# Product brief: cat-eye spectacles with a streaked red front

**Who and why**
- For adults with a low nose bridge. Ordinary plastic frames slide down on them and rest on their cheeks.
- Sold through opticians, who swap our demonstration lenses for prescription ones.

**Look**
- Streaked red, with the pattern running right through, so that repolishing doesn't remove it.
- A jewel-like rose-gold glint at the outer corners.

**Fit**
- Marked size 52-18-145: lens width, gap between lenses and temple length, in mm.
- An optician can reset the fit at nose and ears with ordinary hand tools. Whatever wears against the nose can be replaced.
- Lenses are base 4 (about 131 mm radius) with an ordinary V-bevel. They can be changed in the shop, without glue.

**Targets**
- At most 25 g with demonstration lenses.
- Folded, it fits our hard case: 160 x 65 x 45 mm inside.
- Each temple spreads 15 mm at its tip for no more than 1.5 N, then springs back. Treat 1.5 N outward at each tip as the daily worst case.
- A temple stays where it is left, at any angle.
- Nickel release on the skin under 0.5 micrograms per square centimetre a week.

**Business**
- 20,000 a year, one model.
- Factory cost of €15 or less, demonstration lenses included. We won't pay to develop small parts that the optical trade already stocks.

**Maker**
- A general small-parts workshop, not a spectacle works.
- It can bend flat stock one way only, before cutting, and can't press a finished part into a dome.
- Assembly is by hand.

# The design

## What the face, the optician and the case ask for

The hardest load is the wearer spreading the temples: 1.5 N outward at each tip. With a 145 mm temple that bends round the ear, the tip ends about 125 mm behind the hinge. It is about 135 mm behind the front's corner and 145 mm behind the bridge. The moments are therefore about 190 N mm at the hinge, 200 at the corner and 215 at the bridge. The tip also hangs about 39 mm below the hinge, which twists it by about 60 N mm. The frame's own weight, about 0.2 N, is small beside that.

## Design decisions

**1. The front is cut from cellulose acetate sheet.** Injection moulding would be quicker per piece, but it can't lay streaks through the thickness in a controlled pattern. Sheet has the pattern all through, and polishing only exposes more of it. Acetate also softens when warmed, which the lenses and the nose fittings both use.

**2. It is 4 mm thick, from 6 mm sheet.** The narrowest rims are about 2 mm wide and the bridge is 4.7 mm high. At 215 N mm, the two rims beside a lens and the bridge both see about 20 MPa. A 3 mm front would see (4/3)² times as much, about 36 MPa, which is too near acetate's yield.

The rims must follow the lens's sphere, but the shop bends sheet one way only. So the sheet is curved warm first, and the router cuts the other curve. Over half the front's height that curve falls by 22.7²/(2 x 131), or 2 mm. This is the difference between 6 and 4 mm.

**3. The lens snaps into a V-groove.** The groove is 0.6 mm deep at 110 degrees, for an ordinary bevel. Screwed rims would need metal closing blocks, and acetate doesn't need them. The opening is 50.6 mm wide, so the groove makes it 51.8 mm and leaves 18.2 mm between the lenses: size 52-18.

The demonstration lens is 0.05 mm larger all round than its seat. That stretches the cooled rim by 0.3 mm in about 145 mm, or 0.2%, and the rim grips it. Pushing the ridge past the edge stretches the warm rim by a little over 2%.

**4. The temples are wire with acetate tips.** A full acetate temple of 145 x 10 x 4 mm weighs about 7.5 g. The wire, its lug and its tip weigh about 2.3 g. Two acetate temples would take the frame from 21 g to about 31 g, past the 25 g limit.

**5. The wire is the spring.** A sprung hinge would also let the temples spread, but it adds a housing, a spring and a slide on each side, against a €15 cost. Hard-drawn 301 stainless wire, 1.4 mm thick, does it alone:
- Stiffness: as a 120 mm cantilever it gives about 23 mm at 1.5 N, so 15 mm takes about 1 N.
- Stress: 1.5 N x 120 mm over a section modulus of 0.27 mm³ is about 665 MPa, well inside what hard-drawn wire takes elastically, which is above 1,000 MPa.

A 1.6 mm wire would be 1.7 times as stiff and need about 1.7 N for the 15 mm.

**6. Two riveted studs hold each end piece and make the glint.** A hinge sunk into the acetate would hold only by the plastic round it, and the corner would still need an ornament. Studs through the full thickness do both jobs. Each has a hexagonal head, 2.4 mm across flats, with three facets.

The end piece's foot bears up to 4.3 mm outside the studs. With the pressure centred two thirds of the way out, 200 N mm pulls about 70 N on the pair. That is 35 N on 4 mm² under each head, or 9 MPa. Two studs, 7.6 mm apart, also stop the foot from turning.

**7. The hinge sits behind the corner.** The end piece's arm turns rearward just outside the front and carries a faceted knob there. The folded frame is then about 142 mm wide. The arm is 2.6 x 2.2 mm with a 1.2 mm inside radius: 200 N mm gives about 80 MPa as a straight bar and about 130 MPa inside the bend, and the tip's drop adds about 20 MPa, which makes about 150 MPa. The lug's 1.1 mm neck, bent and twisted together, comes to about 235 MPa at its corners. Sintered 316 typically yields at 175 MPa but is guaranteed only to about 140, so both pieces are sintered from 17-4 PH stainless, which yields above 600 MPa.

**8. The hinge has three barrels and holds by friction.** The temple's barrel has 0.02 mm of play between the end piece's two. The M1.4 screw's head seats on the fixed top barrel, so folding doesn't turn it, and its thread has about 1.6 mm in the lowest barrel. Tightening draws the 0.8 mm top barrel down on the lug. The temple's weight asks for only about 1.5 N mm. Flat butt faces beside the barrels stop the temple when open.

**9. The nose pads stand on soft wire arms.** Pads cut in one with the front would be cheaper, but an optician couldn't reset them for a low bridge. Arms bend with pliers, and a screw frees a worn pad. The optical trade stocks both arms and 13 mm silicone pads, so we buy them. The arms are soft titanium: nickel silver ones would depend on their plating to hold nickel in, and an optician's pliers can crack it. Each arm's anchor has two barbed pins, sunk hot into blind holes.

## How each piece is made

- **Front:** acetate sheet, curved warm, routed on both sides, drilled, tumbled and polished. Edges are rounded by 0.6 mm.
- **Lenses:** moulded acrylic, an even 2 mm thick, with the mould parting on the ridge.
- **Studs:** cold-headed brass, ductile enough to rivet, then faceted and plated with no nickel underneath. Nickel silver would depend on its plating to hold nickel in, and riveting can crack it. At 80,000 a year, heading wastes little metal.
- **End pieces and lugs:** metal injection moulded 17-4 PH stainless. The end piece joins a foot, a bent arm, a knob and two barrels, which would take many set-ups to machine. Pivot holes are drilled afterwards.
- **Temple wires:** cut and bent on a wire former.
- **Tips:** acetate tube, bent warm and pressed shut at one end.
- **Bought:** pad arms with anchor and box, pads with core, hinge screws, pad screws.

## Order of assembly

1. Weld each wire into its lug at the wire's end only, so the rest keeps its temper. Then coat them, before any plastic is near.
2. Lay the end pieces behind the front, push the studs through and rivet their tails.
3. Sink the pad anchors hot, then screw in the pads.
4. Warm the tips and push them on the wires.
5. Oil and mesh the hinges, and drive the screws.
6. Warm the rims and snap in the lenses.

## Check against the brief

| Target | Verdict |
|---|---|
| Size 52-18-145 | Met: 51.8, 18.2 and 145 mm |
| 25 g with lenses | Met: about 21 g |
| Case 160 x 65 x 45 mm | Met: about 142 x 54 x 34 mm folded |
| 15 mm spread for 1.5 N | Met by calculation: about 1 N |
| 1.5 N at each tip | Steel met by calculation: the end piece's bend, still to be tested, sees about 150 MPa and the lug's neck about 235 MPa, where sintered 17-4 PH yields above 600. Not shown for the acetate front: its 20 MPa has to be checked against the chosen sheet's yield and its strength under daily flexing. If that falls short, the bridge and rims must grow |
| Temple stays where left | To be tested: friction is estimated at 20 N mm |
| Base 4 lenses, V-bevel, no glue | Met: rims curved to 131 mm, with a 110-degree groove that the lens snaps into warm |
| Fit reset at nose and ears, replaceable nose contact | Met: arms bend, tips bend warm, pads unscrew |
| Stays up on a low bridge, clear of the cheeks | Not shown: the pads' place has to be checked against low-bridge face measurements, then tried on wearers |
| Pattern survives repolishing | Met: it runs through the sheet |
| Rose-gold glint at the corners | Met: coated knobs beside pale gold studs |
| Nickel release | To be tested on coated pieces, both new and worn, as the steel beneath contains nickel; if they fail, the coating or the steel must change. The brass studs and titanium pad arms contain no nickel |
| €15 factory cost | Not costed. Stock pads and screws, and no sprung hinge, serve it; the price of titanium pad arms has to be checked |

Weak spots that remain:
- Bending a pad arm pulls on the barbed pins. Soft titanium is about as strong as nickel silver, so I estimate 20 N against a hold of 55 N, still to be tested.
- The hinge has no washers, so wear in the barrels must be taken up with the screw. Closing the play bends the thin top barrel past yield, so it takes a small set. This is still open: the strain from repeated tightening has to be worked out before release, and if it is too much, the fork needs less play.
- Routing the second curve wastes sheet that a spectacle works would save by pressing.
- Where the coating wears, 17-4 PH end pieces and lugs resist sweat less well than 316 would.

design.py (build123d, millimetres) builds the pieces and their assembly, and ends with product, the parts list, where each made piece names the folder of its shop programs. Its other words: bodies: what moves as one, the first standing still; joins: how the copies of a body hold; joints: a tree, each at 0 in the pose drawn; holds_by: the pair that keeps a setting, or hand, or load; lifted: off the floor for this move; stops: copies that meet at the end of a range; order: each copy with the way it comes from, and how far; show: about six seconds of the product at work; set: formed after fitting; along: threaded on before the wire is fixed; yearly: how many are made in a year; spec: the ratings, loads, sizes and flows of such a product.

FILE: design.py
"""Cat-eye eyeglasses, 52-18-145: acetate front, riveted end pieces, wire temples, pads on arms."""
from functools import cache
from math import asin, cos, degrees, radians, sin, sqrt, tan

from build123d import *


# Front: x across, y up from the lens centres, z forward. The outlines are those of the +x half.
# Right and left are as seen from the front: right is +x, the wearer's left.
OUTLINE = [(0, 9.5), (4.2, 9.3), (7.1, 10.1), (10, 12.8), (14.2, 16.3), (21.2, 19.8), (28, 21.5), (37, 22.2), (49, 20.9),
           (58.4, 18.5), (63.9, 16.4), (66.9, 13.3), (67.7, 9.5), (66.8, 5.7), (65, 1.5), (61, -5.5), (56.2, -11.7), (50.6, -17),
           (42.6, -21.3), (34, -22.7), (24.5, -20.7), (16.7, -15.8), (12, -10.2), (8.4, -3.7), (6.1, 1.5), (4.7, 3.6), (2.8, 4.5), (0, 4.8)]
OPENING = [(9.7, 5.1), (10.9, 9.9), (14.9, 14.2), (21.7, 17.7), (28.5, 19.4), (36.2, 20), (45, 19.3), (51.8, 17.7), (55.9, 15.6),
           (59.1, 11.7), (60.3, 6.2), (59.2, -0.5), (56.6, -6), (51.9, -12.2), (45.1, -17.6), (36.7, -20.1), (28.9, -19.7), (20.9, -16.5),
           (15, -10.9), (11.4, -4.2), (10.1, 0.3)]
CURVE_R, CURVE_X = 131, 20  # base 4; each rim's sphere is centred off the middle
SHEET_T, FRONT_T, EDGE_R, FRONT_DEPTH = 6, 4, 0.6, 15  # routed from a sheet that is first curved warm
BUMP_R, BUMP_Z, CREASE_R = 16, -0.2, 4  # the bridge's bump, its crest and the creases beside it
GROOVE_D, GROOVE_ANGLE, GROOVE_AT = 0.6, 110, 1.9  # takes an optician's standard V-bevel
LENS_T, LENS_LAND = 2, 0.3  # plano demonstration lens
LENS_OVER = 0.05  # all round, 0.3 in circumference: the warmed rim is stretched over the lens and grips it
TILT, STAND = 7, 22.15  # pantoscopic tilt, and the lens centres' height above the table

# Studs: three facets on a hexagon
STUD_X, STUD_Y, STUD_PITCH = 63.7, 7.4, 7.6
HEAD_AF, HEAD_H, FACET_ANGLE = 2.4, 1, 25
SHANK_D, STUD_HOLE, TAIL_D, TAIL_H = 1, 1.1, 1.6, 0.5  # riveted behind the foot

# End piece: x outward, y rearward, z up from the middle of its foot
FOOT_R, FOOT_T, FOOT_DRAFT, FOOT_BED = 1.6, 1.3, 1, 0.03
FOOT_OUT = 4.3  # the foot bears so far outside the studs, where a spread temple presses it on the front
ARM_W, ARM_H, ARM_Z, ARM_R, ARM_EDGE = 2.6, 2.2, 0.6, 2.5, 0.3
CORNER_X, ARM_BACK, LET_BACK = 5.7, 7.4, 5  # the arm turns rearward here, runs back so far and splays so much
KNOB_AF, KNOB_H, KNOB_AT = 2.5, 2.4, 3.1

# Three-barrel hinge, oiled. The screw's head seats on the top barrel and draws the fork onto the lug
BARREL_D, TOP_T, LUG_T, TAPPED_T, FORK_PLAY, SWING_GAP = 3, 0.8, 1.1, 1.6, 0.02, 0.2
BLOCK_L, SHANK_L, LUG_D, LUG_R = 2.7, 6, 2.3, 0.7
WIRE_SUNK = 0.3  # the wire is a push fit in the shank, which takes its bending, and is welded at its end
HINGE_SCREW, HINGE_PITCH, HINGE_SCREW_L, HINGE_HEAD = 1.4, 0.3, 3.5, (2, 0.6)  # M1.4 x 3.5 spectacle screw
PLAIN_L, HINGE_HOLE = 1.6, 1.45  # the top barrel and the lug bear on its plain shank
FOLD, SECOND_FOLD = 86, 83  # until the tip meets the back of the other rim; until the second temple meets the first

# Temple and tip. A path is a list of ("FEED", length), ("TURN", degrees) and ("BEND", degrees, radius).
WIRE_D = 1.4  # the wire runs on through the ear bend, to the neck of the paddle
TIP_LEAD, TIP_DROP = 12, 27.2
EAR_BEND = ("BEND", 41, 20)
BOW = [("FEED", 8.5), ("BEND", 5.5, 30), ("TURN", 90), ("FEED", 12), ("BEND", 23, 130), ("FEED", 6), ("TURN", -76)]
EAR = [("FEED", TIP_LEAD), EAR_BEND, ("FEED", TIP_DROP)]
TIP_D, TIP_BORE, TIP_MOUTH = 3, 1.39, 0.5  # an acetate sleeve: warmed, it is pushed on the wire and pulls off again
PADDLE_L, PADDLE_H = 6, 3.5  # its end is pressed shut warm, then trimmed and tumbled round

# Stock pad arm (anchor, wire and box) and screw-in pad. Box, core and pad: x along the screw, y up the pad, z away from the nose
ANCHOR_AT, ARM_INWARD, PAD_LEAN, PAD_SPLAY = (6.6, 4.8), 14, 26, 39  # both arms are set alike; their roots, in the ends of the bridge
ANCHOR_W, ANCHOR_T = 2, 1.2
PIN_D, PIN_L, PIN_PITCH, BARBS, BARB_D, BARB_L = 0.9, 2.1, 2.6, 2, 1.3, 0.7  # two barbed pins, sunk hot: the acetate closes behind the barbs
PIN_HOLE, PIN_HOLE_L = 1.1, 2.4
PAD_ARM_D = 1  # soft wire, bent to fit the nose
GOOSENECK = [("FEED", ANCHOR_T + 0.6), ("BEND", 90, 1.3), ("TURN", 180), ("BEND", 180, 1.3), ("FEED", 7.3)]
BOX_T, BOX_WALL, TAPPED_WALL, BOX_SOCKET, BOX_R = 2.2, 0.6, 1.3, 1.2, 0.7
POST_T, POST_W, POST_EYE, WINDOW_W, WINDOW_L = 1, 2, 1.2, 1.2, 2.4  # screw-in pad post, loose in the box's window
PAD_SCREW, PAD_PITCH, PAD_SCREW_L, PAD_HEAD, PAD_HOLE = 1, 0.25, 3, (1.6, 0.5), 1.1  # M1 x 3 pad screw
CORE_W, CORE_L, CORE_T, CORE_AT = 3.6, 8, 0.5, 2.3
PAD_W, PAD_L, PAD_T, PAD_AT, PAD_R = 7, 13, 1.9, 1.7, 0.9
ROCK = 10  # until the post meets the box


def walk(path, start):
    """The centre line of a bent wire that leaves start along its z and first bends toward its x, and the place where it ends."""
    edges, at = [], Location(start)
    for word, size, *radius in path:
        if word == "FEED":
            edges.append(at * Edge.make_line((0, 0, 0), (0, 0, size)))
            at *= Pos(0, 0, size)
        elif word == "TURN":
            at *= Rot(0, 0, size)
        else:
            middle, end = (Pos(radius[0], 0) * Rot(0, a, 0) * Pos(-radius[0], 0) for a in (size / 2, size))
            edges.append(at * Edge.make_three_point_arc((0, 0, 0), middle.position, end.position))
            at *= end
    return Wire(edges), at


def other_side(place):
    """The place of the mirrored twin of a piece."""
    p = Plane(place)
    return Location(Plane((-p.origin.X, p.origin.Y, p.origin.Z), (p.x_dir.X, -p.x_dir.Y, -p.x_dir.Z), (-p.z_dir.X, p.z_dir.Y, p.z_dir.Z)))


def both_sides(places):
    return [*places, *map(other_side, places)]


def sphere_z(x, y, depth=0):
    """Height of the sphere that lies so deep under the front's face."""
    return sqrt((CURVE_R - depth) ** 2 - (abs(x) - CURVE_X) ** 2 - y ** 2) - CURVE_R


def aim(x, y):
    """Pitch and yaw of the front's face at that point."""
    yaw = asin((x - CURVE_X) / CURVE_R)
    return degrees(asin(y / CURVE_R / cos(yaw))), degrees(yaw)


def on_sphere(x, y, depth):
    """The place that is square to the front's face at that point, and so deep under it."""
    pitch, yaw = aim(x, y)
    return CENTRE * Rot(-pitch, yaw, 0) * Pos(0, 0, CURVE_R - depth)


# Sizes and places that follow from those above
CENTRE, FLIP = Pos(CURVE_X, 0, -CURVE_R), Rot(0, 180, 0)
SWEEP_AXIS = Axis(CENTRE.position, (1, 0, 0))
GROOVE_HALF = GROOVE_D * tan(radians(GROOVE_ANGLE / 2))
YAW = aim(STUD_X, STUD_Y)[1]
STUD_SAG = CURVE_R - sqrt(CURVE_R ** 2 - (STUD_PITCH / 2) ** 2)
STUDS = [on_sphere(STUD_X, STUD_Y, STUD_SAG) * Pos(0, s * STUD_PITCH / 2) for s in (1, -1)]
GRIP = FRONT_T - STUD_SAG + FOOT_T - STUD_PITCH / 2 * tan(radians(FOOT_DRAFT))
END_PIECE = on_sphere(STUD_X, STUD_Y, FRONT_T) * Rot(0, -YAW, 0) * Rot(-90, 0, 0)
ARM_ROOT = Rot(0, 0, YAW) * Pos(-FOOT_R / 2, ARM_W / 2)
CORNER = Pos(CORNER_X, CORNER_X * tan(radians(YAW)) + ARM_W / 2 / cos(radians(YAW)), ARM_Z) * Rot(0, 0, -LET_BACK)
SWING_R = BARREL_D / 2 + SWING_GAP
HINGE_W, FORK_W, HINGE_H = SWING_R + LUG_D, LUG_T + FORK_PLAY, LUG_T + 2 * TOP_T
HINGE = CORNER * Pos(ARM_W / 2 - HINGE_W, ARM_BACK)
SOCKET = Pos(SWING_R + LUG_D / 2, WIRE_SUNK)
TEMPLE_START = Plane((0, 0, 0), (0, 0, -1), (0, 1, 0))
TIP = walk(BOW, TEMPLE_START)[1]
PADDLE_T, NECK_L = TIP_D - TIP_BORE, 1.2 * TIP_D
ANCHOR = on_sphere(*ANCHOR_AT, FRONT_T + FOOT_BED) * Rot(0, 0, PAD_LEAN)
PINS = [ANCHOR * Pos(0, s * PIN_PITCH / 2) for s in (1, -1)]
PAD_ARM, PAD_ARM_START = Rot(0, ARM_INWARD, 0) * Pos(0, 0, -0.1), Plane((0, 0, 0), (0, 1, 0), (0, 0, -1))
BOX_W, BOX_FACE, BOX_TOP = TAPPED_WALL + WINDOW_W + BOX_WALL, WINDOW_W / 2 + BOX_WALL, WINDOW_L / 2 + BOX_WALL + BOX_SOCKET
PAD = ANCHOR * PAD_ARM * Pos(walk(GOOSENECK, PAD_ARM_START)[1].position) * Pos(0, BOX_SOCKET - BOX_TOP) * Rot(0, 90 - PAD_SPLAY, 0)


def outline(count=100):
    """Points round the whole front."""
    edge = Edge.make_spline([Vector(p) for p in OUTLINE], [Vector(1, 0), Vector(-1, 0)], scale=False)
    half = [edge @ (k / count) for k in range(count + 1)]
    return half + [Vector(-p.X, p.Y) for p in half[-2:0:-1]]


def opening(outward=0, count=72):
    """Points round the lens opening, set outward by so much."""
    edge = Edge.make_spline([Vector(p) for p in OPENING], periodic=True)
    return [edge @ (k / count) + Vector(0, 0, 1).cross(edge % (k / count)) * outward for k in range(count)]


def bevelled_plug(over=0, land=0):
    """The opening with the V of its groove, right through the front; a land blunts the V."""
    wall, ridge = opening(over), opening(GROOVE_D * (1 - land / 2 / GROOVE_HALF) + over)
    middle = [sphere_z(p.X, p.Y, GROOVE_AT) for p in opening(GROOVE_D)]
    steps = [(wall, GROOVE_HALF), *[(ridge, rise) for rise in sorted({land / 2, -land / 2}, reverse=True)], (wall, -GROOVE_HALF)]
    rows = [[p + (0, 0, z + rise) for p, z in zip(ring, middle)] for ring, rise in steps]
    rows = [[p + (0, 0, 1) for p in wall], *rows, [p - (0, 0, FRONT_DEPTH) for p in wall]]
    return Solid.make_loft([Wire([Edge.make_spline(row, periodic=True, parameters=list(range(len(row) + 1)))]) for row in rows], ruled=True)


def ball(depth):
    """The sphere that lies so deep under the front's face, with its poles and seam out of the way."""
    return CENTRE * Rot(90, 0, 0) * Rot(0, 0, -90) * Solid.make_sphere(CURVE_R - depth)


@cache
def plan():
    """Section across the rims and the bridge, at the height of the lens centres."""
    with BuildSketch(Plane.XZ) as section:
        for depth, mode in ((0, Mode.ADD), (FRONT_T, Mode.SUBTRACT)):
            for x, crest, radius in ((CURVE_X, 0, CURVE_R), (0, BUMP_Z, BUMP_R)):
                with Locations(Pos(x, crest - radius) * Rot(0, 0, -90)):
                    Circle(radius - depth, mode=mode)
        Rectangle(70, 40, align=(Align.MIN, Align.CENTER), mode=Mode.INTERSECT)
        fillet(section.vertices().filter_by_position(Axis.X, 1, 10), CREASE_R)
        mirror(about=Plane.YZ)
    return section.sketch.face()


@cache
def make_front():
    """A curved shell, cut to the outline, opened and grooved for the lenses, with rounded edges."""
    with BuildPart() as front:
        revolve(plan().rotate(SWEEP_AXIS, -15), SWEEP_AXIS, 30)
        for z in (-FRONT_DEPTH, 1):
            with BuildSketch(Plane.XY.offset(z)):
                with BuildLine():
                    Spline(outline(), periodic=True)
                make_face()
        loft(ruled=True, mode=Mode.INTERSECT)
        add([bevelled_plug(), bevelled_plug().mirror(Plane.YZ)], mode=Mode.SUBTRACT)
        walls, skins = (front.faces().filter_by(lambda f: f.geom_type in kinds).edges() for kinds in ([GeomType.BSPLINE], [GeomType.SPHERE, GeomType.TORUS]))
        fillet([e for e in walls if e in skins], EDGE_R)
        with Locations(both_sides(STUDS)):
            Cylinder(STUD_HOLE / 2, 3 * FRONT_T, mode=Mode.SUBTRACT)
        with Locations(both_sides(PINS)):
            Cylinder(PIN_HOLE / 2, 2 * PIN_HOLE_L, mode=Mode.SUBTRACT)
    return front.part


@cache
def make_lens_right():
    with BuildPart() as lens:
        add(bevelled_plug(LENS_OVER, LENS_LAND))
        add(ball(GROOVE_AT - LENS_T / 2), mode=Mode.INTERSECT)
        add(ball(GROOVE_AT + LENS_T / 2), mode=Mode.SUBTRACT)
    return lens.part


def make_lens_left():
    return mirror(make_lens_right(), Plane.YZ)


def faceted(across_flats, height, facets, rotation):
    """A hexagon, cut to a point."""
    with BuildPart(mode=Mode.PRIVATE) as head:
        with BuildSketch():
            RegularPolygon(across_flats / 2, 6, major_radius=False, rotation=rotation)
        extrude(amount=height)
        for k in range(facets):
            split(bisect_by=Plane(Pos(0, 0, height) * Rot(0, 0, k * 360 / facets) * Rot(-FACET_ANGLE, 0, 0)), keep=Keep.BOTTOM)
    return head.part


def make_stud(tail=True):
    """As riveted; without its tail, the shank is longer by the tail's metal."""
    with BuildPart() as stud:
        add(faceted(HEAD_AF, HEAD_H, 3, 30))
        length = GRIP if tail else GRIP + TAIL_H * (TAIL_D / SHANK_D) ** 2
        Cylinder(SHANK_D / 2, length, align=(Align.CENTER, Align.CENTER, Align.MAX))
        if tail:
            with Locations((0, 0, -GRIP - TAIL_H / 2)):
                Cylinder(TAIL_D / 2, TAIL_H)
            fillet(stud.edges().sort_by(Axis.Z)[0], TAIL_H / 2)
    return stud.part


def fork_slot():
    """The room between the two barrels, open inward and rearward."""
    return HINGE * Pos(SWING_R, -SWING_R) * Box(20, 20, FORK_W, align=(Align.MAX, Align.MIN, Align.CENTER), mode=Mode.PRIVATE)


@cache
def make_end_piece_right(drilled=True):
    with BuildPart() as end:
        with BuildSketch(Plane.XY.offset(ARM_Z)):  # arm
            with BuildLine():
                FilletPolyline(*[(p.X, p.Y) for p in (ARM_ROOT.position, CORNER.position, (CORNER * Pos(0, ARM_BACK - 1)).position)], radius=ARM_R)
            trace(line_width=ARM_W)
        extrude(amount=ARM_H / 2, both=True)
        fillet(end.edges().filter_by(Plane.XY), ARM_EDGE)
        with BuildPart():  # foot, drafted both ways from its middle
            with BuildSketch(Rot(0, 0, YAW)):
                with Locations((-FOOT_R, 0)):
                    Rectangle(FOOT_R + FOOT_OUT, 2 * FOOT_T, align=(Align.MIN, Align.CENTER))
            extrude(amount=STUD_PITCH, both=True, taper=FOOT_DRAFT)
            with BuildSketch(Rot(0, 0, YAW) * Rot(90, 0, 0)) as shield:
                inner, outer, top = FOOT_R + 0.05, FOOT_OUT + 0.05, STUD_PITCH / 2 + FOOT_R
                Polygon((-inner, -top), (inner, -top), (outer, 0), (outer, top), (-inner, top), align=None)
                fillet(shield.vertices(), FOOT_R)
            extrude(amount=2 * FOOT_T, both=True, mode=Mode.INTERSECT)
        add(END_PIECE.inverse() * ball(FRONT_T + FOOT_BED), mode=Mode.INTERSECT)  # beds on the front's hollow back
        with BuildPart() as fork:
            with BuildSketch(HINGE):
                Circle(BARREL_D / 2)
                Rectangle(HINGE_W, BLOCK_L, align=(Align.MIN, Align.MAX))
            extrude(amount=HINGE_H / 2, both=True)
            fillet(fork.edges().filter_by(Plane.XY).group_by(Axis(HINGE.position, Plane(HINGE).x_dir))[-1], LUG_R)
            with BuildSketch(HINGE):  # the lowest barrel is longer, for its thread
                Circle(BARREL_D / 2)
            extrude(amount=-LUG_T / 2 - TAPPED_T)
            add(fork_slot(), mode=Mode.SUBTRACT)
        add(CORNER * Pos(0, KNOB_AT) * Rot(0, 90, 0) * faceted(KNOB_AF, KNOB_H, 6, 0))
        if drilled:
            with Locations(*[END_PIECE.inverse() * s * Pos(0, 0, -GRIP) for s in STUDS]):
                Cylinder(STUD_HOLE / 2, 3 * FOOT_T, mode=Mode.SUBTRACT)
            for d, side in ((HINGE_HOLE, 1), (HINGE_SCREW, -1)):
                with Locations(HINGE * Pos(0, 0, side * HINGE_H / 2)):
                    Cylinder(d / 2, HINGE_H, mode=Mode.SUBTRACT)
    return end.part


def make_end_piece_left(drilled=True):
    return mirror(make_end_piece_right(drilled), Plane.YZ)


def make_temple_lug(drilled=True):
    """The middle barrel, about the hinge's axis. The shank's front face is the stop."""
    with BuildPart() as lug:
        with BuildSketch(Plane.XZ):
            with Locations((SOCKET.position.X, 0)):
                RectangleRounded(LUG_D, LUG_D, LUG_R)
        extrude(amount=-SHANK_L)
        fillet(lug.edges().group_by(Axis.Y)[-1], ARM_EDGE)
        with BuildSketch():
            Circle(BARREL_D / 2)
            Polygon((0, 0), (SOCKET.position.X, 0), (SOCKET.position.X, BLOCK_L + 0.5), (0, BARREL_D / 2 - 0.2), align=None)
        extrude(amount=LUG_T / 2, both=True)
        if drilled:
            Hole(HINGE_HOLE / 2)
            with Locations(SOCKET * Rot(-90, 0, 0)):
                Cylinder(WIRE_D / 2, 2 * SHANK_L, mode=Mode.SUBTRACT)
    return lug.part


def bent_wire(d, path, start):
    with BuildPart() as wire:
        with BuildSketch(start):
            Circle(d / 2)
        sweep(path=walk(path, start)[0])
    return wire.part


def make_temple_right():
    return bent_wire(WIRE_D, BOW + EAR, TEMPLE_START)


def make_temple_left():
    return mirror(make_temple_right(), Plane.YZ)


def make_temple_tip():
    """From its mouth along z, bending toward x: a round sleeve that ends in a closed paddle."""
    neck = walk(EAR, Plane.XY)[1]
    end = neck * Pos(0, 0, NECK_L + PADDLE_L - PADDLE_H / 2)
    with BuildPart() as tip:
        add(bent_wire(TIP_D, EAR, Plane.XY))
        chamfer(tip.edges().sort_by(Axis.Z)[0], TIP_MOUTH)
        for share, height in ((0, TIP_D + 0.01), (0.4, PADDLE_H), (1, PADDLE_H)):
            with BuildSketch(neck * Pos(0, 0, share * NECK_L)):
                SlotOverall(height, TIP_D + share * (PADDLE_T - TIP_D))
        loft(ruled=True)
        with BuildSketch(end):
            SlotOverall(PADDLE_H, PADDLE_T)
        extrude(amount=PADDLE_H / 2 - PADDLE_L)
        with BuildSketch(end):
            SlotOverall(PADDLE_H, PADDLE_T)
            split(bisect_by=Plane.YZ)
        revolve(axis=Axis(end.position, Plane(end).y_dir), revolution_arc=-180)
        add(bent_wire(TIP_BORE, EAR, Plane.XY), mode=Mode.SUBTRACT)
    return tip.part


def make_pad_anchor():
    with BuildPart() as anchor:
        with BuildSketch():
            SlotCenterToCenter(PIN_PITCH, ANCHOR_W, rotation=90)
        extrude(amount=-ANCHOR_T)
        with GridLocations(0, PIN_PITCH, 1, 2):
            Cylinder(PIN_D / 2, PIN_L, align=(Align.CENTER, Align.CENTER, Align.MIN))
            with Locations(*[(0, 0, PIN_L - k * BARB_L) for k in range(BARBS)]):
                Cone(BARB_D / 2, PIN_D / 2, BARB_L, align=(Align.CENTER, Align.CENTER, Align.MAX))
        with Locations(PAD_ARM):
            Hole(PAD_ARM_D / 2)
    return anchor.part


def make_pad_arm():
    return bent_wire(PAD_ARM_D, GOOSENECK, PAD_ARM_START)


def make_pad_box():
    with BuildPart() as box:
        with BuildSketch():
            with Locations((BOX_FACE - BOX_W / 2, BOX_SOCKET / 2)):
                RectangleRounded(BOX_W, 2 * BOX_TOP - BOX_SOCKET, BOX_R)
            Rectangle(WINDOW_W, WINDOW_L, mode=Mode.SUBTRACT)
        extrude(amount=BOX_T / 2, both=True)
        with Locations(Pos(0, BOX_TOP) * Rot(90, 0, 0)):
            Cylinder(PAD_ARM_D / 2, 2 * BOX_SOCKET, mode=Mode.SUBTRACT)
        for d, side in ((PAD_HOLE, 1), (PAD_SCREW, -1)):
            with Locations(Pos(side * BOX_W / 2, 0) * Rot(0, 90, 0)):
                Cylinder(d / 2, BOX_W, mode=Mode.SUBTRACT)
    return box.part


def make_pad_core():
    with BuildPart() as core:
        with BuildSketch(Plane.XY.offset(-CORE_AT)):
            Ellipse(CORE_W / 2, CORE_L / 2)
        extrude(amount=-CORE_T)
        with BuildSketch(Plane.YZ):
            Circle(POST_W / 2)
            Rectangle(POST_W, CORE_AT, align=(Align.CENTER, Align.MAX))
            Circle(POST_EYE / 2, mode=Mode.SUBTRACT)
        extrude(amount=POST_T / 2, both=True)
    return core.part


def make_nose_pad():
    with BuildPart() as pad:
        with BuildSketch(Plane.XY.offset(-PAD_AT)):
            Ellipse(PAD_W / 2, PAD_L / 2)
        extrude(amount=-PAD_T)
        fillet(pad.edges().filter_by(Plane.XY), PAD_R)
        add(make_pad_core(), mode=Mode.SUBTRACT)
    return pad.part


def make_screw(d, length, head_d, head_h):
    with BuildPart() as screw:
        Cylinder(head_d / 2, head_h, align=(Align.CENTER, Align.CENTER, Align.MIN))
        fillet(screw.edges().sort_by(Axis.Z)[-1], head_h / 2)
        with Locations((0, 0, head_h)):
            Box(head_d, 0.3, head_h, mode=Mode.SUBTRACT)
        Cylinder(d / 2, length, align=(Align.CENTER, Align.CENTER, Align.MAX))
    return screw.part


# Places in the product, +x side first
FRONT = Pos(0, 0, STAND) * Rot(90 + TILT, 0, 0)

ends, hinges, sockets, tips, anchors, pad_arms, pads = (both_sides([FRONT * p]) for p in (
    END_PIECE, END_PIECE * HINGE, END_PIECE * HINGE * SOCKET, END_PIECE * HINGE * SOCKET * TIP, ANCHOR, ANCHOR * PAD_ARM, PAD))
studs = both_sides([FRONT * s for s in STUDS])

if __name__ == "__main__":
    stud, lug, tip = make_stud(), make_temple_lug(), make_temple_tip()
    anchor, pad_arm, box, core, pad = make_pad_anchor(), make_pad_arm(), make_pad_box(), make_pad_core(), make_nose_pad()
    hinge_screw, pad_screw = make_screw(HINGE_SCREW, HINGE_SCREW_L, *HINGE_HEAD), make_screw(PAD_SCREW, PAD_SCREW_L, *PAD_HEAD)
    assembly = Compound(children=[
        FRONT * make_front(),  # Front-1
        FRONT * make_lens_right(),  # Lens right-1
        FRONT * make_lens_left(),  # Lens left-1
        *[p * stud for p in studs],  # Stud
        ends[0] * make_end_piece_right(),  # End piece right-1
        ends[1] * make_end_piece_left(),  # End piece left-1
        hinges[0] * lug,  # Temple lug-1
        hinges[1] * FLIP * lug,  # Temple lug-2
        *[p * Pos(0, 0, HINGE_H / 2) * hinge_screw for p in hinges],  # Hinge screw
        sockets[0] * make_temple_right(),  # Temple right-1
        sockets[1] * make_temple_left(),  # Temple left-1
        tips[0] * tip,  # Temple tip-1
        tips[1] * Rot(0, 0, 180) * tip,  # Temple tip-2
        anchors[0] * anchor,  # Pad anchor-1
        anchors[1] * Rot(0, 0, 180) * anchor,  # Pad anchor-2
        *[p * pad_arm for p in pad_arms],  # Pad arm
        pads[0] * box,  # Pad box-1
        pads[1] * FLIP * box,  # Pad box-2
        *[p * core for p in pads],  # Pad core
        *[p * pad for p in pads],  # Nose pad
        *[p * Rot(0, s * 90, 0) * Pos(0, 0, BOX_FACE) * pad_screw for p, s in zip(pads, (1, -1))],  # Pad screw
    ])

RED, ROSE = "#a3262b plastic", "#e8b9a4 gold"
SIDES = [(1, "right"), (2, "left")]
STOCK_ARM = {"bought": "nickel-free titanium nose pad arm for acetate fronts, with barbed two-pin anchor and screw-in box", "material": "titanium", "finish": ROSE}
STOCK_PAD = {"bought": "screw-in silicone nose pad 13 mm, with metal core"}
up = [Plane(p).z_dir for p in hinges]


def screw_thread(d, pitch, length, plain=0):
    return [{"male": True, "d": d, "pitch": pitch, "from": [0, 0, -plain], "to": [0, 0, -length]}]


product = {
    "name": "Cat-eye eyeglasses",
    "yearly": 20000,
    "pieces": {
        "Front": {"folder": "front", "material": "acetate", "finish": RED},
        **{f"Lens {side}": {"folder": f"lens_{side}", "material": "acrylic", "finish": "clear"} for n, side in SIDES},
        "Stud": {"folder": "stud", "material": "brass", "finish": "#e8dfc6 gold", "set": True},  # no nickel under the plating
        **{f"End piece {side}": {"folder": f"end_piece_{side}", "material": "stainless steel 17-4 PH", "finish": ROSE} for n, side in SIDES},
        "Temple lug": {"folder": "temple_lug", "material": "stainless steel 17-4 PH", "finish": ROSE},
        **{f"Temple {side}": {"folder": f"temple_{side}", "material": "stainless spring steel 301", "finish": ROSE} for n, side in SIDES},
        "Temple tip": {"folder": "temple_tip", "material": "acetate", "finish": RED},
        "Pad anchor": STOCK_ARM,
        "Pad arm": STOCK_ARM,
        "Pad box": {**STOCK_ARM, "threads": [{"male": False, "d": PAD_SCREW, "pitch": PAD_PITCH, "from": [-WINDOW_W / 2, 0, 0], "to": [BOX_FACE - BOX_W, 0, 0]}]},
        "Pad core": {**STOCK_PAD, "material": "stainless steel 316", "finish": ROSE},
        "Nose pad": {**STOCK_PAD, "material": "silicone", "finish": "clear"},
        "Hinge screw": {"bought": "spectacle hinge screw M1.4x3.5, slotted, half threaded, with locking patch", "material": "stainless steel 304", "finish": ROSE,
                        "threads": screw_thread(HINGE_SCREW, HINGE_PITCH, HINGE_SCREW_L, PLAIN_L)},
        "Pad screw": {"bought": "spectacle pad screw M1x3, slotted, with locking patch", "material": "stainless steel 304", "finish": ROSE,
                      "threads": screw_thread(PAD_SCREW, PAD_PITCH, PAD_SCREW_L)},
    },
    "bodies": {"front": ["Front-1"],
               **{f"{side} temple": [f"Temple lug-{n}", f"Temple {side}-1", f"Temple tip-{n}"] for n, side in SIDES},
               **{f"{side} pad": [f"Pad core-{n}", f"Nose pad-{n}"] for n, side in SIDES}},
    "joins": [join for n, side in SIDES for join in (
        [f"Lens {side}-1", "Front-1", "snap"],  # its V-ridge, into the warmed rim
        [f"Stud-{2 * n - 1}", f"End piece {side}-1", "stake"],
        [f"Stud-{2 * n}", f"End piece {side}-1", "stake"],
        [f"Temple {side}-1", f"Temple lug-{n}", "weld"],  # laser, on the wire's end: the rest keeps its temper
        [f"Temple tip-{n}", f"Temple {side}-1", "press"],  # the sleeve shrinks on as it cools, and the ear bend locks it
        [f"Pad anchor-{n}", "Front-1", "press"],  # its barbed pins, sunk hot
        [f"Pad arm-{n}", f"Pad anchor-{n}", "weld"],  # welded as bought
        [f"Pad box-{n}", f"Pad arm-{n}", "weld"])],  # welded as bought
    "joints": [joint for (n, side), sign in zip(SIDES, (1, -1)) for joint in (
        {"name": f"{side} hinge", "type": "hinge", "on": "front", "moves": f"{side} temple", "at": hinges[n - 1].position, "axis": up[n - 1] * sign,
         "range": [0, FOLD], "lifted": True, "holds_by": [f"End piece {side}-1", f"Temple lug-{n}"]},
        {"name": f"{side} rock", "type": "hinge", "on": "front", "moves": f"{side} pad", "at": pads[n - 1].position, "axis": Plane(pads[n - 1]).x_dir,
         "range": [-ROCK, ROCK], "holds_by": "load"})],
    "stops": [stop for n, side in SIDES for stop in (
        {"joint": f"{side} hinge", "at": 0, "between": [f"Temple lug-{n}", f"End piece {side}-1"]},
        {"joint": f"{side} hinge", "at": FOLD, "between": [f"Temple tip-{n}", "Front-1"]},
        *[{"joint": f"{side} rock", "at": at, "between": [f"Pad core-{n}", f"Pad box-{n}"]} for at in (-ROCK, ROCK)])],
    "order": [{"put": ["Front-1"]}] + [step for (n, side), sign in zip(SIDES, (1, -1)) for step in (
        {"put": [f"End piece {side}-1"], "from": -Plane(studs[2 * n - 1]).z_dir, "travel": 15},
        {"put": [f"Stud-{2 * n - 1}", f"Stud-{2 * n}"], "from": Plane(studs[2 * n - 1]).z_dir, "travel": 10},
        {"put": [f"Pad anchor-{n}", f"Pad arm-{n}", f"Pad box-{n}"], "from": -Plane(anchors[n - 1]).z_dir, "travel": 15},
        {"put": [f"Pad core-{n}", f"Nose pad-{n}"], "path": [Plane(pads[n - 1]).z_dir * -2.5, [0, 0, -25]]},
        {"put": [f"Pad screw-{n}"], "from": Plane(pads[n - 1]).x_dir * sign, "travel": 10},
        {"group": f"{side} side", "steps": [
            {"put": [f"Temple {side}-1"]},
            {"put": [f"Temple lug-{n}"], "from": -Plane(hinges[n - 1]).y_dir, "travel": 10},
            {"put": [f"Temple tip-{n}"], "along": f"Temple {side}-1"}]},  # pushed on warm; sleeve and wire are bent apart, not together
        {"put": [f"@{side} side"], "from": Plane(hinges[n - 1]).y_dir, "travel": 15},
        {"put": [f"Hinge screw-{n}"], "from": up[n - 1], "travel": 15})] + [
        {"put": ["Lens right-1", "Lens left-1"], "from": Plane(FRONT).z_dir, "travel": 15}],
    "spec": {"size": [144, 151, 45], "grams": 21, "loads": [{"joint": f"{side} hinge", "newtons": 1.5} for n, side in SIDES]},  # spread to put on
    "show": [{"move": {"left hinge": FOLD}, "seconds": 1.3}, {"move": {"right hinge": SECOND_FOLD}, "seconds": 1.3},
             {"move": {"right hinge": 0}, "seconds": 1.2}, {"move": {"left hinge": 0}, "seconds": 1.2},
             {"move": {"right rock": ROCK, "left rock": ROCK}, "seconds": 0.5}, {"move": {"right rock": 0, "left rock": 0}, "seconds": 0.5}],
}
